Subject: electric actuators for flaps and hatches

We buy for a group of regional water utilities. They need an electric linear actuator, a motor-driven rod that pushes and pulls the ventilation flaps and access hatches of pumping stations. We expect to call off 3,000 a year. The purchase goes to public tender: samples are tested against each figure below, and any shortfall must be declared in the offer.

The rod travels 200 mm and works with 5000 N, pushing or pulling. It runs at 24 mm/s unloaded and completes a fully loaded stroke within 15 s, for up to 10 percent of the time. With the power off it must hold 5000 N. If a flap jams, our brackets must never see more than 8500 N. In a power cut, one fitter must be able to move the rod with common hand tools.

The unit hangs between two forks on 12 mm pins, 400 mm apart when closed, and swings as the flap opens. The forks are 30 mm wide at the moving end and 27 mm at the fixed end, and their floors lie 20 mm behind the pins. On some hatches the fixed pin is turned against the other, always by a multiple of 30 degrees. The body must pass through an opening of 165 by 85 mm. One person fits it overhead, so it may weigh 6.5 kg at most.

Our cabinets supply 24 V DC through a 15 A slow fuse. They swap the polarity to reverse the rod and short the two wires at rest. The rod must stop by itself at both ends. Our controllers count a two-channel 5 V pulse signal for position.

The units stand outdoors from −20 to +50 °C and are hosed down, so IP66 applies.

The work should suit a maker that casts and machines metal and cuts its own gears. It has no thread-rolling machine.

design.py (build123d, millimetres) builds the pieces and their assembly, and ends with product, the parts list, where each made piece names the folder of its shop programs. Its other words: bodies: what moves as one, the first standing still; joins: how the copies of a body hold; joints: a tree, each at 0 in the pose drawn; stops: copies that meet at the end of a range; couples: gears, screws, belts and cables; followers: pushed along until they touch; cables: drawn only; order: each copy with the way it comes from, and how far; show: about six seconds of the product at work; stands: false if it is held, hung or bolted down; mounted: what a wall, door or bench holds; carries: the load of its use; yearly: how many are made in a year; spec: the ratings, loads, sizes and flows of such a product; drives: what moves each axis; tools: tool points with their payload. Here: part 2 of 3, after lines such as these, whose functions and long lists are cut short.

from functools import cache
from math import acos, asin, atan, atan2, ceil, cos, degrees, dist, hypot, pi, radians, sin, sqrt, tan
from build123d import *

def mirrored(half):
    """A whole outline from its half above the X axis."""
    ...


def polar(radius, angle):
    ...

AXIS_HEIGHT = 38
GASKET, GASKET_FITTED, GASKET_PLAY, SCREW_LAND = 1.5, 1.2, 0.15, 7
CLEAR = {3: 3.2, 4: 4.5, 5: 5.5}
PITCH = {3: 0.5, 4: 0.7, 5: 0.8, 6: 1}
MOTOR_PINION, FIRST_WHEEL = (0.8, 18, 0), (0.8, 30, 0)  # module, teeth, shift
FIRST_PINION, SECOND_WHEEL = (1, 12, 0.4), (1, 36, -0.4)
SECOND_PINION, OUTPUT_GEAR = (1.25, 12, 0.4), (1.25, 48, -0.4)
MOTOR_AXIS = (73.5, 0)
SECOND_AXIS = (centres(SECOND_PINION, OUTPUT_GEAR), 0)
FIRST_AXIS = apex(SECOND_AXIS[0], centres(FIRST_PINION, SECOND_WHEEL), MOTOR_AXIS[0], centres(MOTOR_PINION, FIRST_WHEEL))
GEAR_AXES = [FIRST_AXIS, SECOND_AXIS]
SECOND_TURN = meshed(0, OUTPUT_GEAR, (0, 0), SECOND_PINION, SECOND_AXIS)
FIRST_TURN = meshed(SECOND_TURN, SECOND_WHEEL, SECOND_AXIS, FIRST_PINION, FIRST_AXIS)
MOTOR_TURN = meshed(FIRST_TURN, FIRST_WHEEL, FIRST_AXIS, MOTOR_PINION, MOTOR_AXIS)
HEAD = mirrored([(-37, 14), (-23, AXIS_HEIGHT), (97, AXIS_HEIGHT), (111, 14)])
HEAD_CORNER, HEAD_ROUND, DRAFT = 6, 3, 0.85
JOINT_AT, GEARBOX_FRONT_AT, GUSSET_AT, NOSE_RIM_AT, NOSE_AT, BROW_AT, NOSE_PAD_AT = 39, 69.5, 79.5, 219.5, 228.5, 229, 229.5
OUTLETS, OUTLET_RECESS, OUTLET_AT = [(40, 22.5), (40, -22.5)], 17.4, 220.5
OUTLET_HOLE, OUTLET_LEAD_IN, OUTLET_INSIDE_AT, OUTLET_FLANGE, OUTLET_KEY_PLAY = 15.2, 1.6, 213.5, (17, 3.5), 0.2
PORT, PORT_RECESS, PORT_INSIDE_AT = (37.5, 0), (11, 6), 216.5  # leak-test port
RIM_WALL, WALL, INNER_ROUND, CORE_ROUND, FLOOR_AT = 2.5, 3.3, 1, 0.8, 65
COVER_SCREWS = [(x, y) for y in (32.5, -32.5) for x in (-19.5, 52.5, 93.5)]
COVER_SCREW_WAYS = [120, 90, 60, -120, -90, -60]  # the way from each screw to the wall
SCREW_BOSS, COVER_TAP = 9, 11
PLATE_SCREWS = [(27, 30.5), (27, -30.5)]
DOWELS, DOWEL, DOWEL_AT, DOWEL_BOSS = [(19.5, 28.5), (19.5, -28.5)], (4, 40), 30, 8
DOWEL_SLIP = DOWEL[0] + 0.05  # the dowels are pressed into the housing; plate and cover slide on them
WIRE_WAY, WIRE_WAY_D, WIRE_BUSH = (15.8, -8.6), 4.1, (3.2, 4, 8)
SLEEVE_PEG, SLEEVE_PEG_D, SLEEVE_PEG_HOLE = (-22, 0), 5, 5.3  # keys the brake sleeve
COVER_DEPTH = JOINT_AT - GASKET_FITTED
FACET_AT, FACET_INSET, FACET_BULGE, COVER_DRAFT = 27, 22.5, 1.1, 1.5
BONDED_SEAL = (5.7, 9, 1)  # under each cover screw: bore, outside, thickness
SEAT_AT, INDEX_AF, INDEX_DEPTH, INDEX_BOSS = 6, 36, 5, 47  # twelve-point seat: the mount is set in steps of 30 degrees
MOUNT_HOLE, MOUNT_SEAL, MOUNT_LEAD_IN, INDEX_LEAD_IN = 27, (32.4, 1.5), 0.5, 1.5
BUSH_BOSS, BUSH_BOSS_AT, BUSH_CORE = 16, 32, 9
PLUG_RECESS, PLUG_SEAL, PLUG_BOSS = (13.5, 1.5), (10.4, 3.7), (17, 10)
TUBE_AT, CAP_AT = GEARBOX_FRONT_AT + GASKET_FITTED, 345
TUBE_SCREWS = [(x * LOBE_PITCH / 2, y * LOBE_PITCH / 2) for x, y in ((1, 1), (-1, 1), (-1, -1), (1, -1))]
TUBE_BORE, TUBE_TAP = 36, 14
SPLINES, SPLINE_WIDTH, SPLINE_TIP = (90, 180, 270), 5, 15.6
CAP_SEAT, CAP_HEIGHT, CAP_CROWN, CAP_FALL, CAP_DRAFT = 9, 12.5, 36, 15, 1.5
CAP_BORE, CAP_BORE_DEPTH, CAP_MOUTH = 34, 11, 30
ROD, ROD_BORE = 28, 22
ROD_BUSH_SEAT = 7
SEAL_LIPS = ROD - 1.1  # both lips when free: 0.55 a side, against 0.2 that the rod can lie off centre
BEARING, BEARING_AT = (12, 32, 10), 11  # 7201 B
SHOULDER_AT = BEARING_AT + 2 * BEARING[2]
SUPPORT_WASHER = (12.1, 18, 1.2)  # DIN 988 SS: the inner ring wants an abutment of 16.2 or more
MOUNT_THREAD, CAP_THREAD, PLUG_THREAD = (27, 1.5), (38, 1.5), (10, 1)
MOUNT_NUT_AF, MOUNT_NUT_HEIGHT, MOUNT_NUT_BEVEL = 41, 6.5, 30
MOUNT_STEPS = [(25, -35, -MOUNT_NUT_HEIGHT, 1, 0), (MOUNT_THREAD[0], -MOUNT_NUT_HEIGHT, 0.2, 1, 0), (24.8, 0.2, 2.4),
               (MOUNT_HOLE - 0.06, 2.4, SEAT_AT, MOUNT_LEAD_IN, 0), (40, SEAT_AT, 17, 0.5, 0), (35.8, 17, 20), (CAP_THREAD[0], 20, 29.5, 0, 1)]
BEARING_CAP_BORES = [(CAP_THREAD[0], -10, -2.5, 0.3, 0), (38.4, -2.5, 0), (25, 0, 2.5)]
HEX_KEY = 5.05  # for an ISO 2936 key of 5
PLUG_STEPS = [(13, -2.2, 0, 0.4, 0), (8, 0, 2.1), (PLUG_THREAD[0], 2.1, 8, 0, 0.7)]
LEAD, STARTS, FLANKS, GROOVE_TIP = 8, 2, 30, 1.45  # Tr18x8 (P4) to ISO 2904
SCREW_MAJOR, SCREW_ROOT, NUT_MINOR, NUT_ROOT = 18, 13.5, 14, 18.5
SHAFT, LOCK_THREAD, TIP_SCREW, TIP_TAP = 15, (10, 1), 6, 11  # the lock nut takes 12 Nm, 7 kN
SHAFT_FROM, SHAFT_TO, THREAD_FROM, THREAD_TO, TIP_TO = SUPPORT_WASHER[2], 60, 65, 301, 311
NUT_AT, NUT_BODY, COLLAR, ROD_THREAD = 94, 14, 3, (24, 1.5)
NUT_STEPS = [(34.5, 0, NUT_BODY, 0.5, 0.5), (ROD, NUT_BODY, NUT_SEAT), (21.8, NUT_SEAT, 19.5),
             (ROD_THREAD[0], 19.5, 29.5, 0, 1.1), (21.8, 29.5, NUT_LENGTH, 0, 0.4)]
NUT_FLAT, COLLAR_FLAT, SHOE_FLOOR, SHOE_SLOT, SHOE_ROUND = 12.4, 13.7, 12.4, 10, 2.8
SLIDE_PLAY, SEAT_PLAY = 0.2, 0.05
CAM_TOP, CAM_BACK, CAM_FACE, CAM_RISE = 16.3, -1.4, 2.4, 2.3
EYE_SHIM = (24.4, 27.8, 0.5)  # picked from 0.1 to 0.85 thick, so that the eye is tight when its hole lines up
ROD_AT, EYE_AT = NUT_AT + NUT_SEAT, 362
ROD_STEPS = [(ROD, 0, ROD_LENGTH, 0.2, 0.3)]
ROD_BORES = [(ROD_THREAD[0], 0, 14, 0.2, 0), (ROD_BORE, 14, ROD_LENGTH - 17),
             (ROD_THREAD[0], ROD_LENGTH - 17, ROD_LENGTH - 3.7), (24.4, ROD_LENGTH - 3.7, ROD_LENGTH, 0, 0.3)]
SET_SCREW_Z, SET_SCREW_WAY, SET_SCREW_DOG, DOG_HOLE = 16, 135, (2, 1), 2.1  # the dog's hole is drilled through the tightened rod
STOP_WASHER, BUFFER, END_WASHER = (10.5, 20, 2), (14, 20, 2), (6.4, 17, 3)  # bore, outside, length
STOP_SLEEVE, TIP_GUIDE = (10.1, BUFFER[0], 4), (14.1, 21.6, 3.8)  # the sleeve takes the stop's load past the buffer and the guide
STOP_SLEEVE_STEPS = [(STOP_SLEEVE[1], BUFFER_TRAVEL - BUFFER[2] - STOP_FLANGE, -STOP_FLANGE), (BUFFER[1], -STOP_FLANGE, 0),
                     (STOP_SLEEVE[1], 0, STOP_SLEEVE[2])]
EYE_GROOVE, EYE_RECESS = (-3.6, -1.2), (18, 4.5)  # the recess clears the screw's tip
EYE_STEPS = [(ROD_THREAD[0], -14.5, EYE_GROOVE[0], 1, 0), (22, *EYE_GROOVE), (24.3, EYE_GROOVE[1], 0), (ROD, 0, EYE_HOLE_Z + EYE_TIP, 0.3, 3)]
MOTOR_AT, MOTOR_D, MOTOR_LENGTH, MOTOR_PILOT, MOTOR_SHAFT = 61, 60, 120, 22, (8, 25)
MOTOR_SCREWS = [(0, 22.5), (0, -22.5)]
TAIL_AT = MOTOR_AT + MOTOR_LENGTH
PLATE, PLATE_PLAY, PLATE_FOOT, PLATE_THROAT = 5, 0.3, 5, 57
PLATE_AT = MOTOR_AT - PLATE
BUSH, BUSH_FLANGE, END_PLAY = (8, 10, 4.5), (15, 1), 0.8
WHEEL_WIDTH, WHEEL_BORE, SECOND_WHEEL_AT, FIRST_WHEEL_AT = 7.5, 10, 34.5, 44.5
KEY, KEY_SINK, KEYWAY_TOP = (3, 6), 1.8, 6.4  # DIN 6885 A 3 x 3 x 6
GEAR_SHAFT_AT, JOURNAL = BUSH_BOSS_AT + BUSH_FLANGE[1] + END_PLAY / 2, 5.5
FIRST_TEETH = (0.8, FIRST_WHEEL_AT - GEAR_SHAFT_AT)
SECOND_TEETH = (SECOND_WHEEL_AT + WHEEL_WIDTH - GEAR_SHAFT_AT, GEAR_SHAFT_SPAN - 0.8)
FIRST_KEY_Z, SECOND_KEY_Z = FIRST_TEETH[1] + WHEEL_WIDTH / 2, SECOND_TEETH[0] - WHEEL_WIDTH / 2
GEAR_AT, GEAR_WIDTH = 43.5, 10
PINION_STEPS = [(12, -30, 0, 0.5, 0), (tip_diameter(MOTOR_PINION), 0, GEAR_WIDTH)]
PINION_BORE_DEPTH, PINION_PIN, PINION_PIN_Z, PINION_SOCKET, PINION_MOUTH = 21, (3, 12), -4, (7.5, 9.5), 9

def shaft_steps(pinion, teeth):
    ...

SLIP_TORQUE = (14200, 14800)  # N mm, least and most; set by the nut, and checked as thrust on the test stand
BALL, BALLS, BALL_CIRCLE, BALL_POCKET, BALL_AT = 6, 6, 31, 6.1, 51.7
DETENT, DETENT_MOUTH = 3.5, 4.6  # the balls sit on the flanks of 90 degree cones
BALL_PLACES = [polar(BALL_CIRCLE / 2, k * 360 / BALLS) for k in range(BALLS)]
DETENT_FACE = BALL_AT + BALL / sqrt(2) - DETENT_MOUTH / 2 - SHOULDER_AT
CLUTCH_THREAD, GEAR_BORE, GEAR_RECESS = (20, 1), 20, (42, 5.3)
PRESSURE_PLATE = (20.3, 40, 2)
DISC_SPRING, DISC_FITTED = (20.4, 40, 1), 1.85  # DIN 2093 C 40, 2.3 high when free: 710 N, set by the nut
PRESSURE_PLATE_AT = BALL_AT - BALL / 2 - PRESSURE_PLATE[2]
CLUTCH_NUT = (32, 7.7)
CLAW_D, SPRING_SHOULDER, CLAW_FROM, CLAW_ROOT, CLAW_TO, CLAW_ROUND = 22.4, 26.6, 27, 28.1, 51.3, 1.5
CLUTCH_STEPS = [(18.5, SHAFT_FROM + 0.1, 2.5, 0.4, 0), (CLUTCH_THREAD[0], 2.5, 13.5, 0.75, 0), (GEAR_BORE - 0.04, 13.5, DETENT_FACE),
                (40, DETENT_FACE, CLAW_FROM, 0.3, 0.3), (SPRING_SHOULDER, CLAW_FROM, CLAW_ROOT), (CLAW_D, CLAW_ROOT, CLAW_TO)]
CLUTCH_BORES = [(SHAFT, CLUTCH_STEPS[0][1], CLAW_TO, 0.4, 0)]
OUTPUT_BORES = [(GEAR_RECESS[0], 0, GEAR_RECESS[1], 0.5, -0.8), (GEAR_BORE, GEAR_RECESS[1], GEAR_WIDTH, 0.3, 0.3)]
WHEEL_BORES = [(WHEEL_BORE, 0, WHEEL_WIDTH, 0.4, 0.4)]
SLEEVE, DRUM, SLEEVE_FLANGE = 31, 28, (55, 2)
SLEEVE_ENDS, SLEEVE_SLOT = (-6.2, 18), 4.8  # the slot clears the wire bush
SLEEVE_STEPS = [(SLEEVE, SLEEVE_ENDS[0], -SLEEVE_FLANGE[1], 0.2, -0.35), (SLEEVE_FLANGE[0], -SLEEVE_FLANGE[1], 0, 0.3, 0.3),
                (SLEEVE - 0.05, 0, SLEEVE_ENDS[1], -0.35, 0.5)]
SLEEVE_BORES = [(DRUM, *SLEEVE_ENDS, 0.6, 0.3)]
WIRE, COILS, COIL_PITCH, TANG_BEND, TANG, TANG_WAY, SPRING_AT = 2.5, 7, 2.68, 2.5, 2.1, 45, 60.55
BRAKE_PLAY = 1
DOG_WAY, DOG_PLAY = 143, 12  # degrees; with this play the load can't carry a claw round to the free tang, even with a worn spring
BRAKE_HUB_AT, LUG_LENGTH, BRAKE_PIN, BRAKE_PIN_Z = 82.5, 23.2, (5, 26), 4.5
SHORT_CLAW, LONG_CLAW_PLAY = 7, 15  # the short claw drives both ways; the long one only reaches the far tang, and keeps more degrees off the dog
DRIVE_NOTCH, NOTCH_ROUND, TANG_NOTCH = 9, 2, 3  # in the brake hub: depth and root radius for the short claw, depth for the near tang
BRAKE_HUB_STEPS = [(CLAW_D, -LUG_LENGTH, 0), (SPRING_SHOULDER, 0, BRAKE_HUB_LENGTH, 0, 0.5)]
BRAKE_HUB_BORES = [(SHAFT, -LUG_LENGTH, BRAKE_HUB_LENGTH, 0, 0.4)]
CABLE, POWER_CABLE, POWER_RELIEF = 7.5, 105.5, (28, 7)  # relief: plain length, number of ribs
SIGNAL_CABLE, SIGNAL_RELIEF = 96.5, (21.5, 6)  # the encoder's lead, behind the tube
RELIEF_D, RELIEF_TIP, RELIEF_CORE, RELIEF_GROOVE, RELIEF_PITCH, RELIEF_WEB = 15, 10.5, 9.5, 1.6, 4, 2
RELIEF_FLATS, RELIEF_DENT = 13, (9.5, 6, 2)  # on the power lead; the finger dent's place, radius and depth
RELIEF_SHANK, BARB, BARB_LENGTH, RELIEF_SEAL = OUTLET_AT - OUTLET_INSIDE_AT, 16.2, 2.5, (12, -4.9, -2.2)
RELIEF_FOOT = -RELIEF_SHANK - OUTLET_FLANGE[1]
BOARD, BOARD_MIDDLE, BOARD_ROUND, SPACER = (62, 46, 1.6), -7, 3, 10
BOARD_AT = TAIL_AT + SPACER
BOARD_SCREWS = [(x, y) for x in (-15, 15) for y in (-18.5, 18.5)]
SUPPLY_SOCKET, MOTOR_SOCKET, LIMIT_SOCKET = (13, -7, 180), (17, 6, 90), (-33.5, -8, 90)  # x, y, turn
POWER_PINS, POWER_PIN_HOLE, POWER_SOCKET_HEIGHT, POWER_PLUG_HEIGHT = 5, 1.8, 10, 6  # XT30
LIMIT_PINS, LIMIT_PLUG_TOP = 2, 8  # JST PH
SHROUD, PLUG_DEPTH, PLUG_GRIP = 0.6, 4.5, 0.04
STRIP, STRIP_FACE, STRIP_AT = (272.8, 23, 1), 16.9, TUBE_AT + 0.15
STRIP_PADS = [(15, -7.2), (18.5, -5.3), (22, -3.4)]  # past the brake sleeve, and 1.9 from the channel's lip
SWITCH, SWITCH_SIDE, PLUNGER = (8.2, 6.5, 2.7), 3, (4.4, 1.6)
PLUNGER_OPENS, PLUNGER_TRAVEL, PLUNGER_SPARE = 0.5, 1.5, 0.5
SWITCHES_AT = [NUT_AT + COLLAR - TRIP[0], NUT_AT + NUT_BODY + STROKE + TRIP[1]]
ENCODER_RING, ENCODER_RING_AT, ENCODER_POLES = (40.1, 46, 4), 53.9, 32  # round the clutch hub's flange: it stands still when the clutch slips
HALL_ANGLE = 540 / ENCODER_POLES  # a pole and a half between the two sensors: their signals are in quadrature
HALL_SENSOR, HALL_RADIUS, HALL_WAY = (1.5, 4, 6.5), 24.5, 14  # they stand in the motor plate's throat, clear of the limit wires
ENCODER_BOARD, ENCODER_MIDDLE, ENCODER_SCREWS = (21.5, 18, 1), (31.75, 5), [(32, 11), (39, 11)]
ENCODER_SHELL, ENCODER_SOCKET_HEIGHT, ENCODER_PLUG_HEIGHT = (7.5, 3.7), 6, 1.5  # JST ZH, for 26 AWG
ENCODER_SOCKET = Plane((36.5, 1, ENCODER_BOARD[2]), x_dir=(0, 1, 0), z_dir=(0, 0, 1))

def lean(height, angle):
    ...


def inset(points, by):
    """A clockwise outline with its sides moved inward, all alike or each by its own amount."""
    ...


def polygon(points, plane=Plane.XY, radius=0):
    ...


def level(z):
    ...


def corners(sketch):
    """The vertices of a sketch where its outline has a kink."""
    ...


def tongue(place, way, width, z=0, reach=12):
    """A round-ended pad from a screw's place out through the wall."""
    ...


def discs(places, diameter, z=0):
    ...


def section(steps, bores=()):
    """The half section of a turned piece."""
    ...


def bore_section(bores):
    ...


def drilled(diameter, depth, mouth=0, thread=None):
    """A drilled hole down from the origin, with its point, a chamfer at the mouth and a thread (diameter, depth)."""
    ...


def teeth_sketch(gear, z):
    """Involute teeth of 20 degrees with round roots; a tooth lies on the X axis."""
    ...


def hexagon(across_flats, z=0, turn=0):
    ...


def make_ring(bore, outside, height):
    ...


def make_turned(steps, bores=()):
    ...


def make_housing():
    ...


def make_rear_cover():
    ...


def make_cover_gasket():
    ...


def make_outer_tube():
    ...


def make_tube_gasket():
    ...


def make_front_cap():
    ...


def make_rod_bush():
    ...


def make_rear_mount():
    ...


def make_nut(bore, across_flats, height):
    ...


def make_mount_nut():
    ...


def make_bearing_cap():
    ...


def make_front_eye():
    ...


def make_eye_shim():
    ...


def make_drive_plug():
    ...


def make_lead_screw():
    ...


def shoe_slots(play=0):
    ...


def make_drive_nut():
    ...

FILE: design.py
def collar_section():
    """What slides in the tube: clear of its bore and of its splines."""
    with BuildSketch() as sketch:
        Circle(TUBE_BORE / 2 - SLIDE_PLAY)
        for way in SPLINES:
            with Locations(Rot(0, 0, way) * Pos(SPLINE_TIP - SLIDE_PLAY, 0)):
                Rectangle(5, SPLINE_WIDTH + 2 * SLIDE_PLAY, align=(Align.MIN, Align.CENTER), mode=Mode.SUBTRACT)
    return sketch.sketch


def make_guide_collar():
    cam = [(CAM_BACK + 0.2, -NUT_BODY), (CAM_FACE - CAM_RISE, -NUT_BODY), (CAM_FACE - 0.1, COLLAR - NUT_BODY), (CAM_FACE, 0),
           (CAM_FACE - CAM_RISE, COLLAR), (CAM_BACK + 0.1, COLLAR), (CAM_BACK, 0)]
    with BuildPart() as switch_cam:
        extrude(polygon(cam, Plane.YZ.offset(CAM_TOP + 1)), NUT_FLAT - CAM_TOP - 2)
        low, taper = NUT_FLAT + SEAT_PLAY, lean(NUT_BODY + 1, 0.7)
        side = [(low, 0), (low + taper, NUT_BODY + 1), (CAM_TOP - taper, NUT_BODY + 1),
                (CAM_TOP, 0), (CAM_TOP - taper, -NUT_BODY - 1), (low + taper, -NUT_BODY - 1)]
        extrude(polygon(side, Plane.XZ), 5, both=True, mode=Mode.INTERSECT)
    with BuildSketch() as lands:
        Circle(ROD / 2 + SLIDE_PLAY)
        add(shoe_slots(SEAT_PLAY), mode=Mode.SUBTRACT)
        split(bisect_by=Plane.YZ.offset(NUT_FLAT + SEAT_PLAY), keep=Keep.BOTTOM)
    with BuildPart() as collar:
        with BuildSketch():
            add(collar_section())
            with Locations((COLLAR_FLAT, 0)):
                Rectangle(10, TUBE_BORE, align=(Align.MIN, Align.CENTER), mode=Mode.SUBTRACT)
        extrude(amount=COLLAR, taper=1)
        extrude(lands.sketch, COLLAR, mode=Mode.SUBTRACT)
        # three shoes lie between the nut's slots and the tube's splines
        with BuildSketch():
            add(collar_section())
            add(shoe_slots(SEAT_PLAY), mode=Mode.INTERSECT)
        extrude(amount=-NUT_BODY, taper=0.5)
        add(switch_cam.part)
    return collar.part


def make_rod():
    with BuildPart() as rod:
        revolve(section(ROD_STEPS, ROD_BORES), Axis.Z)
        with Locations(Rot(0, 0, SET_SCREW_WAY) * Pos(ROD / 2, 0, SET_SCREW_Z)):
            Cylinder(1.5, 10, rotation=(0, 90, 0), mode=Mode.SUBTRACT)
    return rod.part


def make_tip_guide():
    bore, outside, length = TIP_GUIDE
    return make_turned([(outside, 0, length, 0, 1)], [(bore, 0, length)])


def make_stop_sleeve():
    return make_turned(STOP_SLEEVE_STEPS, [(STOP_SLEEVE[0], STOP_SLEEVE_STEPS[0][1], STOP_SLEEVE[2])])


def make_buffer():
    return make_ring(*BUFFER)


# ================================================================ gear train
def plate_outline():
    play = lean(MOTOR_AT - JOINT_AT, DRAFT) + PLATE_PLAY
    with BuildSketch() as sketch:
        add(polygon(inset(HEAD, RIM_WALL + play)))
        with Locations((PLATE_FOOT, 0)):
            Rectangle(100, 100, align=(Align.MAX, Align.CENTER), mode=Mode.SUBTRACT)
        Circle(PLATE_THROAT / 2, mode=Mode.SUBTRACT)
        for place, way in zip(COVER_SCREWS, COVER_SCREW_WAYS):
            add(tongue(place, way, SCREW_BOSS + 2 * play + 0.6), mode=Mode.SUBTRACT)
        fillet(corners(sketch), 2)
    return sketch.sketch


def make_motor_plate():
    with BuildPart() as plate:
        extrude(plate_outline(), PLATE)
        for places, diameter in ((PLATE_SCREWS, CLEAR[4]), (DOWELS, DOWEL_SLIP), (GEAR_AXES, BUSH[1]), ([MOTOR_AXIS], MOTOR_PILOT), (ENCODER_SCREWS, 3)):
            extrude(discs(places, diameter), PLATE, mode=Mode.SUBTRACT)
        with Locations(MOTOR_AXIS), Locations(*MOTOR_SCREWS):
            Hole(CLEAR[5] / 2)
    return plate.part


def make_motor_pinion():
    end = PINION_STEPS[0][1]
    with BuildPart() as pinion:
        revolve(section(PINION_STEPS[:1]), Axis.Z)
        extrude(teeth_sketch(MOTOR_PINION, 0), GEAR_WIDTH)
        with Locations((0, 0, GEAR_WIDTH)):
            add(drilled(MOTOR_SHAFT[0], PINION_BORE_DEPTH, 0.3), mode=Mode.SUBTRACT)
        with Locations((0, 0, PINION_PIN_Z)):
            Cylinder(PINION_PIN[0] / 2, 20, rotation=(90, 0, 0), mode=Mode.SUBTRACT)
        # socket of the manual drive
        with Locations((0, 0, end)):
            add(drilled(5, PINION_SOCKET[1], (PINION_MOUTH - 5) / 2), rotation=(180, 0, 0), mode=Mode.SUBTRACT)
        extrude(hexagon(HEX_KEY, end), PINION_SOCKET[0], mode=Mode.SUBTRACT)
    return pinion.part


def make_pinion_shaft(pinion, teeth, key_z):
    steps = shaft_steps(pinion, teeth)
    with BuildPart() as shaft:
        extrude(teeth_sketch(pinion, teeth[0]), teeth[1] - teeth[0])
        revolve(section(steps[:2]), Axis.Z)
        revolve(section(steps[3:]), Axis.Z)
        with BuildSketch(Plane.YZ.offset(WHEEL_BORE / 2 - KEY_SINK)):
            with Locations((0, key_z)):
                SlotOverall(KEY[1], KEY[0], rotation=90)
        extrude(amount=KEY[0], mode=Mode.SUBTRACT)
    return shaft.part


def make_first_pinion_shaft():
    return make_pinion_shaft(FIRST_PINION, FIRST_TEETH, FIRST_KEY_Z)


def make_second_pinion_shaft():
    return make_pinion_shaft(SECOND_PINION, SECOND_TEETH, SECOND_KEY_Z)


def make_wheel(gear):
    with BuildPart() as wheel:
        extrude(teeth_sketch(gear, 0), WHEEL_WIDTH)
        revolve(bore_section(WHEEL_BORES), Axis.Z, mode=Mode.SUBTRACT)
        Box(KEYWAY_TOP, KEY[0], WHEEL_WIDTH, align=(Align.MIN, Align.CENTER, Align.MIN), mode=Mode.SUBTRACT)
    return wheel.part


def make_first_gear():
    return make_wheel(FIRST_WHEEL)


def make_second_gear():
    return make_wheel(SECOND_WHEEL)


def make_output_gear():
    with BuildPart() as gear:
        extrude(teeth_sketch(OUTPUT_GEAR, 0), GEAR_WIDTH)
        revolve(bore_section(OUTPUT_BORES), Axis.Z, mode=Mode.SUBTRACT)
        extrude(discs(BALL_PLACES, BALL_POCKET), GEAR_WIDTH, mode=Mode.SUBTRACT)
    return gear.part


# ================================================================ clutch and brake
def sector(first, last):
    """The wedge between two rays, each (angle, clearance), as far as twice the claws' radius."""
    wedge = [(0, 0), polar(CLAW_D, last[0]), polar(CLAW_D, first[0])]
    return inset(wedge, [last[1], 0, first[1]])


TANG_GAP = WIRE / 2 + BRAKE_PLAY
CLAWS = [sector((TANG_WAY, TANG_GAP), (DOG_WAY - DOG_PLAY, 0)), sector((LONG_CLAW_PLAY - DOG_WAY, 0), (-TANG_WAY, TANG_GAP))]
CLAW_LENGTHS = (SHORT_CLAW, CLAW_TO - CLAW_ROOT)
# The brake hub's windows: one for the short claw, and one for each tang, with its depth. They leave the lug between the tangs, and the dog.
DRIVE_WINDOW = sector((TANG_WAY - DOG_PLAY, TANG_GAP), (DOG_WAY, 0))
TANG_WINDOWS = [(sector((TANG_WAY, -TANG_GAP), (DOG_WAY - DOG_PLAY, 0)), TANG_NOTCH), (sector((-DOG_WAY, 0), (-TANG_WAY, -TANG_GAP)), LUG_LENGTH)]


def claw_sketch(wedges, radius, z=0):
    with BuildSketch(level(z)) as sketch:
        for wedge in wedges:
            add(polygon(wedge))
        Circle(CLAW_D / 2, mode=Mode.INTERSECT)
        Circle(SHAFT / 2, mode=Mode.SUBTRACT)
        fillet([v for v in sketch.vertices() if hypot(v.X, v.Y) > SHAFT / 2 + 1 and abs(v.Y) > 1], radius)
    return sketch.sketch


def make_clutch_hub():
    """Runs free on the screw. Its claws release the brake spring; then the short one drives the brake hub, by its dog or its lug."""
    with BuildPart() as hub:
        revolve(section(CLUTCH_STEPS[:-1], [(SHAFT, CLUTCH_BORES[0][1], CLAW_ROOT, *CLUTCH_BORES[0][3:])]), Axis.Z)
        for claw, length in zip(CLAWS, CLAW_LENGTHS):
            extrude(claw_sketch([claw], CLAW_ROUND, CLAW_ROOT), length)
        with Locations(*[Pos(*p, DETENT_FACE) * Rot(180, 0, 0) for p in BALL_PLACES]):
            CounterSinkHole(DETENT / 2, DETENT_MOUTH / 2, CLAW_FROM - DETENT_FACE, 90)
    return hub.part


def make_pressure_plate():
    return make_ring(*PRESSURE_PLATE)


def make_brake_hub():
    """Pinned to the screw. Under load its lug pushes a tang and spreads the spring against the sleeve."""
    with BuildPart() as hub:
        revolve(section(BRAKE_HUB_STEPS, BRAKE_HUB_BORES), Axis.Z)
        extrude(polygon(DRIVE_WINDOW, level(-LUG_LENGTH)), DRIVE_NOTCH, mode=Mode.SUBTRACT)
        fillet(hub.edges(Select.LAST).filter_by(GeomType.LINE).group_by(Axis.Z)[-1], NOTCH_ROUND)
        for window, depth in TANG_WINDOWS:
            extrude(polygon(window, level(-LUG_LENGTH)), depth, mode=Mode.SUBTRACT)
        with Locations((0, 0, BRAKE_PIN_Z)):
            Cylinder(BRAKE_PIN[0] / 2, 30, rotation=(90, 0, 0), mode=Mode.SUBTRACT)
    return hub.part


def make_brake_sleeve():
    with BuildPart() as sleeve:
        revolve(section(SLEEVE_STEPS, SLEEVE_BORES), Axis.Z)
        extrude(discs(TUBE_SCREWS, CLEAR[5]), -SLEEVE_FLANGE[1], mode=Mode.SUBTRACT)
        extrude(discs([SLEEVE_PEG], SLEEVE_PEG_HOLE), -SLEEVE_FLANGE[1], mode=Mode.SUBTRACT)
        extrude(tongue(WIRE_WAY, 0, SLEEVE_SLOT), SLEEVE_ENDS[0], mode=Mode.SUBTRACT)
    return sleeve.part


COIL_R = (DRUM - WIRE) / 2
TANG_SWEEP = degrees(asin(TANG_BEND / (COIL_R - TANG_BEND)))
TANG_ROOT = (COIL_R - TANG_BEND) * cos(radians(TANG_SWEEP))
COIL_ANGLE = 360 * (COILS + 1) - 2 * (TANG_WAY + TANG_SWEEP)


def tang_sketch(side, z):
    """A tang with its bend out of the coil."""
    with BuildSketch(level(z)) as sketch:
        with BuildLine():
            tang = Line(polar(TANG_ROOT - TANG, side * TANG_WAY), polar(TANG_ROOT, side * TANG_WAY))
            TangentArc(tang @ 1, polar(COIL_R, side * (TANG_WAY + TANG_SWEEP)), tangent=tang % 1)
        trace(line_width=WIRE)
    return sketch.sketch


def make_brake_spring():
    start, rise = TANG_WAY + TANG_SWEEP, COIL_PITCH * COIL_ANGLE / 360
    halves = 2 * (COILS + 1)
    square = [(COIL_R + x * WIRE / 2, z * WIRE / 2) for x, z in ((-1, -1), (1, -1), (1, 1), (-1, 1))]
    with BuildLine() as path:
        Helix(COIL_PITCH, rise / halves, COIL_R)
    with BuildPart() as half_turn:
        sweep(polygon(square, Plane.XZ), path.line, is_frenet=True)
    with BuildPart() as spring:
        with Locations(*[Pos(0, 0, k * rise / halves) * Rot(0, 0, start + k * COIL_ANGLE / halves) for k in range(halves)]):
            add(half_turn.part)
        for side, z in ((1, 0), (-1, rise)):
            extrude(tang_sketch(side, z), WIRE / 2, both=True)
    return spring.part


# ================================================================ strain reliefs and boards
def relief_flange():
    """Round, with one square corner that keys the lead against twisting."""
    with BuildSketch(level(RELIEF_FOOT)) as sketch:
        Circle(OUTLET_FLANGE[0] / 2)
        Rectangle(OUTLET_FLANGE[0] / 2, OUTLET_FLANGE[0] / 2, align=(Align.MIN, Align.MAX))
        fillet(corners(sketch), 1.5)
    return sketch.sketch


def relief_skin(plain, ribs, grip=False):
    end = plain + ribs * RELIEF_PITCH
    groove, low, high = RELIEF_SEAL
    side = [(0, -RELIEF_SHANK), (RELIEF_D, -RELIEF_SHANK), (RELIEF_D, low), (groove, low), (groove, high), (RELIEF_D, high),
            (RELIEF_D, 0), (BARB, 0), (RELIEF_D, BARB_LENGTH), (RELIEF_D, plain), (RELIEF_TIP, end), (0, end)]
    with BuildPart() as relief:
        revolve(polygon([(d / 2, z) for d, z in side], Plane.XZ), Axis.Z)
        extrude(relief_flange(), OUTLET_FLANGE[1])
        if grip:
            for way in (1, -1):
                flat = [(RELIEF_FLATS / 2, 0), (RELIEF_FLATS / 2 - lean(RELIEF_D, 1), RELIEF_D), (RELIEF_D, RELIEF_D)]
                flat += [(x, -y) for x, y in flat[:0:-1]]
                extrude(polygon([(way * x, y) for x, y in flat], level(BARB_LENGTH + 0.5)), end, mode=Mode.SUBTRACT)
            z, radius, depth = RELIEF_DENT
            with Locations((0, RELIEF_D / 2 + radius - depth, z)):
                Cylinder(radius, 2 * RELIEF_D, rotation=(0, 90, 0), mode=Mode.SUBTRACT)
        for k in range(ribs):
            with BuildSketch(level(plain + k * RELIEF_PITCH)):
                Circle(RELIEF_D)
                Circle(RELIEF_CORE / 2, mode=Mode.SUBTRACT)
                Rectangle(3 * RELIEF_D, RELIEF_WEB, rotation=90 * k, mode=Mode.SUBTRACT)
            extrude(amount=RELIEF_GROOVE, mode=Mode.SUBTRACT)
    return relief.part


def make_strain_relief(plain, ribs, grip=False):
    with BuildPart() as relief:
        add(relief_skin(plain, ribs, grip))
        Hole(CABLE / 2)
    return relief.part


def make_power_strain_relief():
    return make_strain_relief(*POWER_RELIEF, grip=True)


def make_signal_strain_relief():
    return make_strain_relief(*SIGNAL_RELIEF)


def make_relay_board():
    with BuildPart() as board:
        with BuildSketch(), Locations((BOARD_MIDDLE, 0)):
            RectangleRounded(*BOARD[:2], BOARD_ROUND)
        extrude(amount=BOARD[2])
        extrude(discs(BOARD_SCREWS, CLEAR[3]), BOARD[2], mode=Mode.SUBTRACT)
        for x, y, turn in (SUPPLY_SOCKET, MOTOR_SOCKET):
            with Locations((x, y)), PolarLocations(POWER_PINS / 2, 2, turn):
                Hole(POWER_PIN_HOLE / 2)
    return board.part


def make_switch_strip():
    with BuildPart() as strip:
        Box(*STRIP, align=(Align.MIN, Align.CENTER, Align.MIN))
    return strip.part


# ================================================================ bought parts
SOCKET_HEADS = {3: (5.5, 3, 2.5), 5: (8.5, 5, 4)}  # ISO 4762: diameter, height, key
OVERSIZE, DOWEL_OVERSIZE = 0.04, 0.01  # of bought parts that are pressed in; a spring pin is 0.4 over when free
BUTTON_HEADS = {4: (7.6, 2.2, 2.5), 5: (9.5, 2.75, 3), 6: (10.5, 3.3, 4)}  # ISO 7380


def make_socket_screw(size, length):
    head, height, key = SOCKET_HEADS[size]
    with BuildPart() as screw:
        revolve(section([(size, -length, 0, 0.12 * size, 0), (head, 0, height, 0, 0.1 * size)]), Axis.Z)
        extrude(hexagon(key, height), -0.55 * height, mode=Mode.SUBTRACT)
    return screw.part


def make_button_screw(size, length):
    head, height, key = BUTTON_HEADS[size]
    with BuildPart() as screw:
        with BuildSketch(Plane.XZ):
            with BuildLine():
                rim = Polyline((0.2 * head, height), (0, height), (0, -length), (0.38 * size, -length), (size / 2, 0.12 * size - length),
                               (size / 2, 0), (head / 2, 0), (head / 2, 0.15 * height))
                SagittaArc(rim @ 0, rim @ 1, 0.03 * head)
            make_face()
        revolve(axis=Axis.Z)
        extrude(hexagon(key, height), -0.55 * height, mode=Mode.SUBTRACT)
    return screw.part


def make_lock_nut():
    with BuildPart() as nut:
        add(make_nut(LOCK_THREAD[0], 16, 8.4))
        revolve(section([(15, 8.4, 11.4, 0, 1.1)], [(LOCK_THREAD[0], 8.4, 11.4)]), Axis.Z)
    return nut.part


def make_set_screw():
    with BuildPart() as screw:
        revolve(section([(SET_SCREW_DOG[0], -3 - SET_SCREW_DOG[1], -3), (3, -3, 0, 0.35, 0)]), Axis.Z)
        extrude(hexagon(1.5), -1.2, mode=Mode.SUBTRACT)
    return screw.part


def make_pin(diameter, length):
    return make_turned([(diameter, 0, length, diameter / 10, diameter / 10)])


def make_spring_pin(diameter, length):
    with BuildPart() as pin:
        add(make_pin(diameter + OVERSIZE, length))
        Hole(0.3 * diameter)
        Box(diameter, diameter / 10, length, align=(Align.MIN, Align.CENTER, Align.MIN), mode=Mode.SUBTRACT)
    return pin.part


def make_o_ring(bore, cord):
    with BuildPart() as ring:
        Torus((bore + cord) / 2, cord / 2)
    return ring.part


def make_ball():
    with BuildPart() as ball:
        Sphere(BALL / 2)
    return ball.part


def make_key():
    with BuildPart() as key:
        with BuildSketch(Plane.YZ):
            SlotOverall(KEY[1], KEY[0], rotation=90)
        extrude(amount=KEY[0])
    return key.part


def make_bush():
    return make_turned([(BUSH[1] + OVERSIZE, -BUSH[2], 0, 0.3, 0), (BUSH_FLANGE[0], 0, BUSH_FLANGE[1])], [(BUSH[0], -BUSH[2], BUSH_FLANGE[1], 0, 0.4)])


def make_bearing_inner():
    bore, _, width = BEARING
    return make_turned([(20, 0, width)], [(bore, 0, width, 0.4, 0.4)])


def make_bearing_outer():
    """The outer ring with its balls and cage."""
    _, outside, width = BEARING
    return make_turned([(outside, 0, width, 0.5, 0.5)], [(25, 0, 2), (20.1, 2, width - 2), (25, width - 2, width)])


def make_disc_spring():
    bore, outside, sheet = DISC_SPRING
    with BuildPart() as disc:
        revolve(polygon([(bore / 2, 0), (bore / 2 + 0.6, 0), (outside / 2, DISC_FITTED - sheet), (outside / 2, DISC_FITTED),
                         (outside / 2 - 0.6, DISC_FITTED), (bore / 2, sheet)], Plane.XZ), Axis.Z)
    return disc.part


def make_clutch_nut():
    outside, height = CLUTCH_NUT
    with BuildPart() as nut:
        revolve(section([(outside, 0, height, 0.3, 1.5)], [(CLUTCH_THREAD[0], 0, height)]), Axis.Z)
        with PolarLocations(outside / 2, 4):
            Box(4, 4, 2 * height, mode=Mode.SUBTRACT)
    return nut.part


def make_wiper():
    """The outer lip wipes and keeps water out; the inner lip seals."""
    seat = CAP_BORE_DEPTH - ROD_BUSH_SEAT
    lip = [(SEAL_LIPS, 0.4), (ROD + 1.4, 0.4), (ROD + 3, 1.8), (CAP_BORE - 2, 0), (CAP_BORE + 0.4, 0), (CAP_BORE + 0.4, seat), (CAP_MOUTH, seat),
           (ROD + 1.4, seat + 1.5), (SEAL_LIPS, seat + 1.5), (SEAL_LIPS, seat + 1), (ROD + 0.4, seat - 1), (ROD + 0.4, 2), (SEAL_LIPS, 0.9)]
    with BuildPart() as wiper:
        revolve(polygon([(d / 2, z) for d, z in lip], Plane.XZ), Axis.Z)
    return wiper.part


MOTOR_TAGS = [(-4, 26.5), (4, 26.5)]


def make_motor():
    """Can, magnets and end shields."""
    shaft = MOTOR_SHAFT[0] + 0.04
    with BuildPart() as motor:
        revolve(section([(MOTOR_PILOT - 0.04, -2, 0, 0.3, 0), (MOTOR_D, 0, MOTOR_LENGTH, 1, 1)],
                        [(shaft, -2, 12), (55, 12, 24), (41, 24, 84), (55, 84, 110), (shaft, 110, MOTOR_LENGTH)]), Axis.Z)
        extrude(discs(MOTOR_SCREWS, 5), 10, mode=Mode.SUBTRACT)
        extrude(discs(BOARD_SCREWS, 3, MOTOR_LENGTH), -8, mode=Mode.SUBTRACT)
        with Locations(*[(*p, MOTOR_LENGTH + 2) for p in MOTOR_TAGS]):
            Box(4.8, 0.8, 4)
    return motor.part


def make_motor_rotor():
    """Shaft, windings, stack and commutator."""
    shaft, reach = MOTOR_SHAFT
    with BuildPart() as rotor:
        revolve(section([(shaft - 0.02, -reach, 15, 0.5, 0), (34, 15, 24, 3, 0), (40, 24, 84), (34, 84, 93, 0, 3), (20, 93, 107),
                         (shaft - 0.02, 107, MOTOR_LENGTH)]), Axis.Z)
        with Locations((0, 0, GEAR_AT + PINION_PIN_Z - MOTOR_AT)):
            Cylinder(PINION_PIN[0] / 2, 20, rotation=(90, 0, 0), mode=Mode.SUBTRACT)
    return rotor.part


def make_hall_encoder():
    """Lies on the motor plate; its sensors reach back through the throat to the ring on the clutch hub."""
    socket = make_socket(*ENCODER_SHELL, ENCODER_SOCKET_HEIGHT)
    with BuildPart() as encoder:
        with BuildSketch(), Locations(ENCODER_MIDDLE):
            RectangleRounded(*ENCODER_BOARD[:2], 1)
        extrude(amount=ENCODER_BOARD[2])
        extrude(discs(ENCODER_SCREWS, CLEAR[3]), ENCODER_BOARD[2], mode=Mode.SUBTRACT)
        with Locations((0, 0, -HALL_SENSOR[2] / 2)):
            with PolarLocations(HALL_RADIUS, 2, HALL_WAY - HALL_ANGLE / 2, 2 * HALL_ANGLE):
                Box(*HALL_SENSOR)
        with Locations(ENCODER_SOCKET):
            add(socket)
    return encoder.part


def make_spacer():
    with BuildPart() as spacer:
        extrude(hexagon(5.5), SPACER)
        extrude(discs([(0, 0)], 3), -6)
        extrude(discs([(0, 0)], 3, SPACER), -7, mode=Mode.SUBTRACT)
    return spacer.part


def keyed(length, width, z):
    """A plug's outline, keyed by two cut corners."""
    x, y = length / 2, width / 2
    return polygon(mirrored([(-x, y), (x - y / 2, y), (x, y / 2)]), level(z))


def make_socket(length, width, height):
    with BuildPart() as socket:
        extrude(keyed(length, width, 0), height)
        extrude(keyed(length - 2 * SHROUD, width - 2 * SHROUD, height), -PLUG_DEPTH, mode=Mode.SUBTRACT)
    return socket.part

def make_plug(length, width, height):
    with BuildPart() as plug:
        extrude(keyed(length, width, 0), height)
        extrude(keyed(length - 2 * SHROUD + PLUG_GRIP, width - 2 * SHROUD + PLUG_GRIP, 0), -PLUG_DEPTH)
    return plug.part


def make_limit_switch():
    length, height, thickness = SWITCH
    with BuildPart() as switch:
        Box(thickness, height, length, align=(Align.CENTER, Align.MIN, Align.CENTER))
        Box(1.3, 2 * PLUNGER[0] + 0.2, PLUNGER[1] + 0.1, mode=Mode.SUBTRACT)
    return switch.part


def make_switch_plunger():
    with BuildPart() as plunger:
        with BuildSketch(Plane.YZ), Locations((PLUNGER[0] / 2, 0)):
            SlotOverall(*PLUNGER)
        extrude(amount=0.6, both=True)
    return plunger.part


def make_cable(length):
    return make_turned([(CABLE, RELIEF_FOOT - 1, length)])


# ================================================================ assembly
def point(x, place=(0, 0)):
    return [x, place[0], AXIS_HEIGHT + place[1]]


def at(x, place=(0, 0), turn=0):
    """A piece's place: so far along the rod, with its Z forward."""
    return Plane(point(x, place), x_dir=(0, 1, 0), z_dir=(1, 0, 0)).location * Rot(0, 0, turn)


def on_motor(place):
    return (MOTOR_AXIS[0] + place[0], MOTOR_AXIS[1] + place[1])


def on_board(socket, height=0):
    return at(BOARD_TOP + height, on_motor(socket), socket[2])


def across(pin):
    return Pos(0, pin[1] / 2, 0) * Rot(90, 0, 0)


BACK = Rot(180, 0, 0)
SQUEEZE = (GASKET - GASKET_FITTED) / 2
BOARD_TOP = BOARD_AT + BOARD[2]
STOP_AT = SHOULDER_AT + THREAD_TO
BUFFER_AT = STOP_AT + STOP_WASHER[2]
SCREW_END_AT = SHOULDER_AT + TIP_TO
SWITCH_MIDDLE = STRIP_FACE - SWITCH[2] / 2
KEY_SEAT = Pos(WHEEL_BORE / 2 - KEY_SINK, 0, 0)
POWER_SHELL, LIMIT_SHELL, LIMIT_SOCKET_HEIGHT = (10.2, 5.2), (7.9, 4.5), 6

if __name__ == "__main__":
    tube_gasket, bush, key, ball, disc_spring, spacer = make_tube_gasket(), make_bush(), make_key(), make_ball(), make_disc_spring(), make_spacer()
    inner_ring, outer_ring = make_bearing_inner(), make_bearing_outer()
    dowel, bonded_seal = make_pin(DOWEL[0] + DOWEL_OVERSIZE, DOWEL[1]), make_ring(*BONDED_SEAL)
    m5x20, m5x12, m3x6 = [make_socket_screw(*size) for size in ((5, 20), (5, 12), (3, 6))]
    tube_screw, plate_screw = make_button_screw(5, 20), make_button_screw(4, 12)
    outlet_ring, limit_switch, plunger = make_o_ring(RELIEF_SEAL[0], 2), make_limit_switch(), make_switch_plunger()
    encoder_plug = make_plug(*ENCODER_SHELL, ENCODER_PLUG_HEIGHT)
    assembly = Compound(children=[
        at(0) * make_housing(),  # Housing-1
        at(0) * make_rear_cover(),  # Rear cover-1
        at(COVER_DEPTH - SQUEEZE) * make_cover_gasket(),  # Cover gasket-1
        *[at(FACET_AT, p) * BACK * m5x20 for p in COVER_SCREWS],  # Cover screw
        *[at(FACET_AT, p) * bonded_seal for p in COVER_SCREWS],  # Bonded seal
        *[at(DOWEL_AT, p) * dowel for p in DOWELS],  # Dowel
        at(PLUG_RECESS[1], MOTOR_AXIS) * make_drive_plug(),  # Drive plug-1
        at(PLUG_RECESS[1] + 1.05, MOTOR_AXIS) * make_o_ring(8, 1.5),  # Plug O-ring-1
        at(BROW_AT - PORT_RECESS[1], PORT) * make_ring(5.3, 10, 1),  # Port washer-1
        at(BROW_AT - PORT_RECESS[1] + 1, PORT) * make_socket_screw(5, 8),  # Port screw-1
        at(TUBE_AT) * make_outer_tube(),  # Outer tube-1
        *[at(x - GASKET + SQUEEZE) * tube_gasket for x in (TUBE_AT, CAP_AT)],  # Tube gasket
        *[at(FLOOR_AT - SLEEVE_FLANGE[1], p) * BACK * tube_screw for p in TUBE_SCREWS],  # Tube screw
        at(CAP_AT) * make_front_cap(),  # Front cap-1
        *[at(CAP_AT + CAP_SEAT, p) * m5x20 for p in TUBE_SCREWS],  # Cap screw
        at(CAP_AT) * make_rod_bush(),  # Rod bush-1
        at(CAP_AT + ROD_BUSH_SEAT) * make_wiper(),  # Wiper-1
        at(0) * make_rear_mount(),  # Rear mount-1
        at(SEAT_AT - MOUNT_SEAL[1] / 2) * make_o_ring(27, 2),  # Mount O-ring-1
        at(-MOUNT_NUT_HEIGHT) * make_mount_nut(),  # Mount nut-1
        *[at(BEARING_AT + k * BEARING[2]) * outer_ring for k in range(2)],  # Bearing outer ring
        *[at(BEARING_AT + k * BEARING[2]) * inner_ring for k in range(2)],  # Bearing inner ring
        at(SHOULDER_AT) * make_bearing_cap(),  # Bearing cap-1
        at(BEARING_AT) * BACK * make_lock_nut(),  # Lock nut-1
        at(SHOULDER_AT) * make_ring(*SUPPORT_WASHER),  # Support washer-1
        at(SHOULDER_AT) * make_lead_screw(),  # Lead screw-1
        at(STOP_AT) * make_ring(*STOP_WASHER),  # Stop washer-1
        at(BUFFER_AT) * make_buffer(),  # Buffer-1
        at(SCREW_END_AT - STOP_SLEEVE[2]) * make_stop_sleeve(),  # Stop sleeve-1
        at(SCREW_END_AT - TIP_GUIDE[2]) * make_tip_guide(),  # Tip guide-1
        at(SCREW_END_AT) * make_ring(*END_WASHER),  # End washer-1
        at(SCREW_END_AT + END_WASHER[2]) * make_button_screw(TIP_SCREW, 12),  # End screw-1
        at(NUT_AT) * make_drive_nut(),  # Drive nut-1
        at(NUT_AT + NUT_BODY) * make_guide_collar(),  # Guide collar-1
        at(ROD_AT) * make_rod(),  # Rod-1
        at(ROD_AT + SET_SCREW_Z, turn=SET_SCREW_WAY) * Pos(NUT_STEPS[-1][0] / 2 + 3, 0, 0) * Rot(0, 90, 0) * make_set_screw(),  # Set screw-1
        at(EYE_AT - EYE_SHIM[2]) * make_eye_shim(),  # Eye shim-1
        at(EYE_AT) * make_front_eye(),  # Front eye-1
        at(EYE_AT + sum(EYE_GROOVE) / 2) * make_o_ring(22, 1.5),  # Eye O-ring-1
        at(SHOULDER_AT) * make_clutch_hub(),  # Clutch hub-1
        at(GEAR_AT) * make_output_gear(),  # Output gear-1
        *[at(BALL_AT, p) * ball for p in BALL_PLACES],  # Clutch ball
        at(PRESSURE_PLATE_AT) * make_pressure_plate(),  # Pressure plate-1
        at(PRESSURE_PLATE_AT) * BACK * disc_spring,  # Disc spring-1
        at(PRESSURE_PLATE_AT - 2 * DISC_FITTED) * disc_spring,  # Disc spring-2
        at(PRESSURE_PLATE_AT - 2 * DISC_FITTED - CLUTCH_NUT[1]) * make_clutch_nut(),  # Clutch nut-1
        at(FLOOR_AT) * make_brake_sleeve(),  # Brake sleeve-1
        at(TUBE_AT - 0.2 - WIRE_BUSH[2], WIRE_WAY) * make_ring(*WIRE_BUSH),  # Wire bush-1
        at(SPRING_AT) * make_brake_spring(),  # Brake spring-1
        at(BRAKE_HUB_AT) * make_brake_hub(),  # Brake hub-1
        at(BRAKE_HUB_AT + BRAKE_PIN_Z) * across(BRAKE_PIN) * make_spring_pin(*BRAKE_PIN),  # Brake pin-1
        at(PLATE_AT) * make_motor_plate(),  # Motor plate-1
        *[at(PLATE_AT, p) * BACK * plate_screw for p in PLATE_SCREWS],  # Plate screw
        *[at(PLATE_AT, p) * BACK * bush for p in GEAR_AXES],  # Bush
        *[at(BUSH_BOSS_AT, p) * bush for p in GEAR_AXES],  # Bush
        at(GEAR_SHAFT_AT, FIRST_AXIS, FIRST_TURN) * make_first_pinion_shaft(),  # First pinion shaft-1
        at(FIRST_WHEEL_AT, FIRST_AXIS, FIRST_TURN) * make_first_gear(),  # First gear-1
        at(GEAR_SHAFT_AT + FIRST_KEY_Z, FIRST_AXIS, FIRST_TURN) * KEY_SEAT * key,  # Key-1
        at(GEAR_SHAFT_AT, SECOND_AXIS, SECOND_TURN) * make_second_pinion_shaft(),  # Second pinion shaft-1
        at(SECOND_WHEEL_AT, SECOND_AXIS, SECOND_TURN) * make_second_gear(),  # Second gear-1
        at(GEAR_SHAFT_AT + SECOND_KEY_Z, SECOND_AXIS, SECOND_TURN) * KEY_SEAT * key,  # Key-2
        at(MOTOR_AT, MOTOR_AXIS) * make_motor(),  # Motor-1
        at(MOTOR_AT, MOTOR_AXIS, MOTOR_TURN) * make_motor_rotor(),  # Motor rotor-1
        *[at(PLATE_AT, on_motor(p)) * BACK * m5x12 for p in MOTOR_SCREWS],  # Motor screw
        at(GEAR_AT, MOTOR_AXIS, MOTOR_TURN) * make_motor_pinion(),  # Motor pinion-1
        at(GEAR_AT + PINION_PIN_Z, MOTOR_AXIS, MOTOR_TURN) * across(PINION_PIN) * make_spring_pin(*PINION_PIN),  # Pinion pin-1
        at(MOTOR_AT) * make_hall_encoder(),  # Hall encoder-1
        at(MOTOR_AT) * ENCODER_SOCKET.location * Pos(0, 0, ENCODER_SOCKET_HEIGHT) * encoder_plug,  # Encoder plug-1
        *[at(MOTOR_AT + ENCODER_BOARD[2], p) * m3x6 for p in ENCODER_SCREWS],  # Encoder screw
        at(ENCODER_RING_AT) * make_ring(*ENCODER_RING),  # Encoder magnet-1
        *[at(TAIL_AT, on_motor(p)) * spacer for p in BOARD_SCREWS],  # Spacer
        at(BOARD_AT, MOTOR_AXIS) * make_relay_board(),  # Relay board-1
        *[at(BOARD_TOP, on_motor(p)) * m3x6 for p in BOARD_SCREWS],  # Board screw
        on_board(SUPPLY_SOCKET) * make_socket(*POWER_SHELL, POWER_SOCKET_HEIGHT),  # Power socket-1
        on_board(SUPPLY_SOCKET, POWER_SOCKET_HEIGHT) * make_plug(*POWER_SHELL, POWER_PLUG_HEIGHT),  # Power plug-1
        on_board(MOTOR_SOCKET, POWER_PLUG_HEIGHT) * BACK * make_plug(*POWER_SHELL, POWER_PLUG_HEIGHT),  # Motor socket-1
        on_board(MOTOR_SOCKET, POWER_PLUG_HEIGHT + POWER_SOCKET_HEIGHT) * BACK * make_socket(*POWER_SHELL, POWER_SOCKET_HEIGHT),  # Motor plug-1
        on_board(LIMIT_SOCKET) * make_socket(*LIMIT_SHELL, LIMIT_SOCKET_HEIGHT),  # Limit socket-1
        on_board(LIMIT_SOCKET, LIMIT_SOCKET_HEIGHT) * make_plug(*LIMIT_SHELL, LIMIT_PLUG_TOP - LIMIT_SOCKET_HEIGHT),  # Limit plug-1
        Pos(*point(STRIP_AT, (STRIP_FACE + STRIP[2], 0))) * Rot(90, 0, 0) * make_switch_strip(),  # Switch strip-1
        *[at(x, (SWITCH_MIDDLE, SWITCH_SIDE)) * limit_switch for x in SWITCHES_AT],  # Limit switch
        *[at(x, (SWITCH_MIDDLE, CAM_FACE - out)) * plunger for x, out in zip(SWITCHES_AT, (PLUNGER_TRAVEL - PLUNGER_OPENS, PLUNGER_TRAVEL))],  # Switch plunger
        at(OUTLET_AT, OUTLETS[0]) * make_power_strain_relief(),  # Power strain relief-1
        at(OUTLET_AT, OUTLETS[0]) * make_cable(POWER_CABLE),  # Power cable-1
        at(OUTLET_AT, OUTLETS[1], 90) * make_signal_strain_relief(),  # Signal strain relief-1
        at(OUTLET_AT, OUTLETS[1]) * make_cable(SIGNAL_CABLE),  # Signal cable-1
        *[at(OUTLET_AT + sum(RELIEF_SEAL[1:]) / 2, p) * outlet_ring for p in OUTLETS],  # Outlet O-ring
    ])


# ================================================================ product
FORE, AFT = [1, 0, 0], [-1, 0, 0]
BLACK, GEAR_STEEL = "#3b3b3e paint", "case-hardening steel 16MnCr5"
# The motor is ordered with a cross-drilled shaft and a tapped rear shield.
MOTOR_NAME = "brushed DC motor 60ZYT, 120 long, 24 V 180 W at 10 % duty, 3600 rpm, with thermal cut-out"
BEARING_NAME = "angular contact ball bearing 7201 B 12x32x10"
SWITCH_NAME = "long-travel micro switch for sliding cams, 30 V 0.1 A, normally closed"
# The motor has 61 N mm an ampere and 0.7 ohm, and loses 0.5 A itself: 3600 rpm idle, 720 N mm at 12.3 A, 34 A stalled.
MOTOR_TORQUE, SCREW_DRAG = 720, 900  # N mm: the motor's rating; brake, bearings, guides and seal
GEAR_EFFICIENCY, SCREW_FRICTION = 0.87, 0.10  # three stages with their four bushes; greased steel on bronze
RATIO = FIRST_WHEEL[1] / MOTOR_PINION[1] * SECOND_WHEEL[1] / FIRST_PINION[1] * OUTPUT_GEAR[1] / SECOND_PINION[1]
ROD_BODY = ["Drive nut-1", "Guide collar-1", "Rod-1", "Set screw-1", "Eye shim-1", "Front eye-1", "Eye O-ring-1"]
SOCKETS, PLUGS = ([f"{lead} {half}-1" for lead in ("Power", "Motor", "Limit")] for half in ("socket", "plug"))


def thrust(torque, friction=SCREW_FRICTION):
    """What a torque at the screw pushes with."""
    radius = (SCREW_MAJOR + NUT_MINOR) / 4
    return round((torque - SCREW_DRAG) / (radius * tan(atan(LEAD / (2 * pi * radius)) + atan(friction / cos(radians(FLANKS / 2))))), -1)


THRUST = thrust(MOTOR_TORQUE * RATIO * GEAR_EFFICIENCY)
SLIP_FORCE = thrust(SLIP_TORQUE[1])


def copies(name, count, first=1):
    return [f"{name}-{k}" for k in range(first, first + count)]


def thread(male, size, start, end, places=((0, 0),)):
    d, pitch = size if isinstance(size, tuple) else (size, PITCH[size])
    return [{"male": male, "d": d, "pitch": pitch, "from": [*p, start], "to": [*p, end]} for p in places]


def made(name, material, finish, threads=()):
    return {name: {"folder": name.lower().replace(" ", "_"), "material": material, "finish": finish, **({"threads": threads} if threads else {})}}


def put(names, way=None, travel=30, **more):
    return {"put": [names] if isinstance(names, str) else names, **({"from": way, "travel": travel} if way else {}), **more}


def group(name, *steps):
    return {"group": name, "steps": list(steps)}


def radial(angle):
    return [0, *polar(1, angle)]


def wire(d, colour, *stations):
    """A wire through stations (distance along the rod, place, heading)."""
    return {"d": d, "finish": f"{colour} plastic", "through": [["frame", point(x, place), way] for x, place, way in stations]}


def pin_place(socket, offset):
    dx, dy = polar(offset, socket[2])
    return on_motor((socket[0] + dx, socket[1] + dy))


CABLE_END_AT = OUTLET_AT + RELIEF_FOOT - 1
POWER_PLUG_TOP = BOARD_TOP + POWER_SOCKET_HEIGHT + POWER_PLUG_HEIGHT
CORE = 2.7  # 14 AWG


def supply_core(side, colour):
    """A short S from the outlet over the relays: the lead is plugged in on the bench and drawn out as the motor goes in."""
    (x, y), shift = OUTLETS[0], side * 1.5
    end = pin_place(SUPPLY_SOCKET, side * POWER_PINS / 2)
    return wire(CORE, colour, (OUTLET_INSIDE_AT, (x, y - shift), AFT), (CABLE_END_AT, (x, y - shift), AFT),
                (CABLE_END_AT - 9, (x + 8.5, y - 2 - shift), radial(-10)),
                (CABLE_END_AT, (x + 17.5 - shift / 2, y - 4.5 - shift), FORE), (CABLE_END_AT + 9, (x + 29 - shift, y - 16 - shift), radial(-45)),
                (POWER_PLUG_TOP, end, AFT))


def motor_lead(tag, side, colour):
    start, end = on_motor(tag), pin_place(MOTOR_SOCKET, side * POWER_PINS / 2)
    over = radial(degrees(atan2(end[1] - start[1], end[0] - start[0])))
    return wire(CORE, colour, (TAIL_AT + 4, start, FORE), (POWER_PLUG_TOP, start, FORE),
                (POWER_PLUG_TOP + 11, [(a + b) / 2 for a, b in zip(start, end)], over), (POWER_PLUG_TOP, end, AFT))


def limit_wire(k, colour):
    """From the strip through the wire bush, behind the motor plate and along the shell's wall on the rod's side."""
    x, y = [a + b for a, b in zip(WIRE_WAY, ((0.3, -0.7), (-0.8, 0), (0.3, 0.7))[k])]
    pin, top = pin_place(LIMIT_SOCKET, (k - 1) * LIMIT_PINS), BOARD_TOP + LIMIT_PLUG_TOP
    row = WIRE_WAY[1] + 1.3 * (k - 1)
    along, lane = STRIP_PADS[k]
    return wire(1.2, colour, (STRIP_AT + along, (STRIP_FACE - 0.6, lane), AFT), (STRIP_AT + 10, (STRIP_FACE - 0.6, lane), AFT), (TUBE_AT, (x, y), AFT),
                (FLOOR_AT - 1.5, (x, y), AFT), (MOTOR_AT - 1, (x + 3.6, row), radial(0)), (MOTOR_AT - 0.2, (24, row), radial(0)),
                (FLOOR_AT, (28.5, row), FORE), (100, (29, row), FORE), (top, (30.5, pin[1]), FORE), (top + 4.7, (35.2, pin[1]), radial(0)), (top, pin, AFT))


def encoder_lead():
    """From the outlet past the board's edge and beside the motor to the encoder."""
    x, y, z = ENCODER_SOCKET.offset(ENCODER_SOCKET_HEIGHT + ENCODER_PLUG_HEIGHT).origin
    return wire(2.4, "grey", (CABLE_END_AT, OUTLETS[1], AFT), (BOARD_TOP, (40, -27), AFT), (120, (39, -20), AFT),
                (MOTOR_AT + z, (x, y), AFT))


product = {
    "name": "Electric rod actuator 24 V, 5000 N, 200 mm stroke",
    "yearly": 3000,
    "pieces": {
        **made("Housing", "aluminium A380", BLACK),
        **made("Rear cover", "aluminium A380", BLACK, thread(False, PLUG_THREAD, PLUG_SEAL[1], PLUG_BOSS[1], [MOTOR_AXIS])),
        **made("Front cap", "aluminium A380", BLACK),
        **made("Outer tube", "aluminium 6063-T6", "aluminium"),
        **made("Cover gasket", "rubber NBR", "black rubber"),
        **made("Tube gasket", "rubber NBR", "black rubber"),
        **made("Rod bush", "acetal (POM)", "white plastic"),
        **made("Drive plug", "stainless steel 303", "stainless steel", thread(True, PLUG_THREAD, *PLUG_STEPS[2][1:3])),
        **made("Rear mount", "steel C45", "zinc steel", thread(True, MOUNT_THREAD, *MOUNT_STEPS[1][1:3]) + thread(True, CAP_THREAD, *MOUNT_STEPS[-1][1:3])),
        **made("Mount nut", "free-cutting steel 11SMnPb30", "zinc steel", thread(False, MOUNT_THREAD, 0, MOUNT_NUT_HEIGHT)),
        **made("Bearing cap", "alloy steel 42CrMo4", "steel", thread(False, CAP_THREAD, *BEARING_CAP_BORES[0][1:3])),
        **made("Lead screw", "steel C45", "steel"),
        **made("Drive nut", "phosphor bronze", "bronze", thread(True, ROD_THREAD, *NUT_STEPS[3][1:3])),
        **made("Guide collar", "acetal (POM)", "white plastic"),
        **made("Buffer", "rubber NBR", "black rubber"),
        **made("Stop sleeve", "free-cutting steel 11SMnPb30", "steel"),
        **made("Tip guide", "acetal (POM)", "white plastic"),
        **made("Rod", "stainless steel 304", "stainless steel", thread(False, ROD_THREAD, *ROD_BORES[0][1:3]) + thread(False, ROD_THREAD, *ROD_BORES[2][1:3])),
        **made("Eye shim", "stainless steel 304", "stainless steel"),
        **made("Front eye", "stainless steel 303", "stainless steel", thread(True, ROD_THREAD, *EYE_STEPS[0][1:3])),
        **made("Motor plate", "mild steel S235", "zinc steel", thread(False, 3, 0, PLATE, ENCODER_SCREWS)),
        **made("Motor pinion", GEAR_STEEL, "steel"),
        **made("First gear", GEAR_STEEL, "steel"),
        **made("First pinion shaft", GEAR_STEEL, "steel"),
        **made("Second gear", GEAR_STEEL, "steel"),
        **made("Second pinion shaft", GEAR_STEEL, "steel"),
        **made("Output gear", GEAR_STEEL, "steel"),
        **made("Clutch hub", GEAR_STEEL, "steel"),
        **made("Pressure plate", "tool steel O1", "steel"),
        **made("Brake hub", "alloy steel 42CrMo4", "steel"),
        **made("Brake sleeve", GEAR_STEEL, "blackened steel"),
        **made("Brake spring", "spring steel", "steel"),
        **made("Power strain relief", "TPU", "#333335 plastic"),
        **made("Signal strain relief", "TPU", "#333335 plastic"),
        **made("Relay board", "FR4", "green plastic"),
        **made("Switch strip", "FR4", "green plastic"),
        "Motor": {"bought": MOTOR_NAME, "material": "steel", "finish": "zinc steel", "grams": 880,
                  "threads": thread(False, 5, 0, 10, MOTOR_SCREWS) + thread(False, 3, MOTOR_LENGTH, MOTOR_LENGTH - 8, BOARD_SCREWS)},
        "Motor rotor": {"bought": MOTOR_NAME, "material": "steel", "finish": "copper", "grams": 670},
        "Hall encoder": {"bought": "Hall sensor encoder module to drawing, 5 V, two channels in quadrature", "material": "FR4", "finish": "green plastic", "grams": 2},
        "Encoder magnet": {"bought": f"ring magnet 46x40.1x4, plastic-bonded ferrite, {ENCODER_POLES} poles round the outside", "material": "PA6",
                           "finish": "dark grey plastic", "grams": 6},
        "Bearing outer ring": {"bought": BEARING_NAME, "material": "bearing steel 100Cr6", "finish": "steel", "grams": 24},
        "Bearing inner ring": {"bought": BEARING_NAME, "material": "bearing steel 100Cr6", "finish": "steel", "grams": 13},
        "Bush": {"bought": "flanged bush 8x10x5.5, wrapped bronze lined with PTFE", "material": "phosphor bronze", "finish": "bronze", "grams": 2},
        "Key": {"bought": "parallel key DIN 6885 A 3x3x6", "material": "steel C45", "finish": "steel", "grams": 0.4},
        "Clutch ball": {"bought": "BALL 6"},
        "Disc spring": {"bought": "disc spring DIN 2093 C 40x20.4x1, free height 2.3", "material": "spring steel", "finish": "blackened steel", "grams": 7},
        "Clutch nut": {"bought": "self-locking slotted bearing nut M20x1, 32 x 7.7", "material": "steel", "finish": "steel", "grams": 19,
                       "threads": thread(False, CLUTCH_THREAD, 0, CLUTCH_NUT[1])},
        "Lock nut": {"bought": "ISO10511 M10x1"},
        "Wiper": {"bought": "polyurethane double-lip rod seal and wiper 28x34x4", "material": "TPU", "finish": "black rubber", "grams": 1.5},
        "Power cable": {"bought": "PVC cable 2 x 14 AWG", "material": "PVC", "finish": "#333335 plastic", "grams": 10},
        "Signal cable": {"bought": "PVC cable 4 x 26 AWG, screened", "material": "PVC", "finish": "#333335 plastic", "grams": 8},
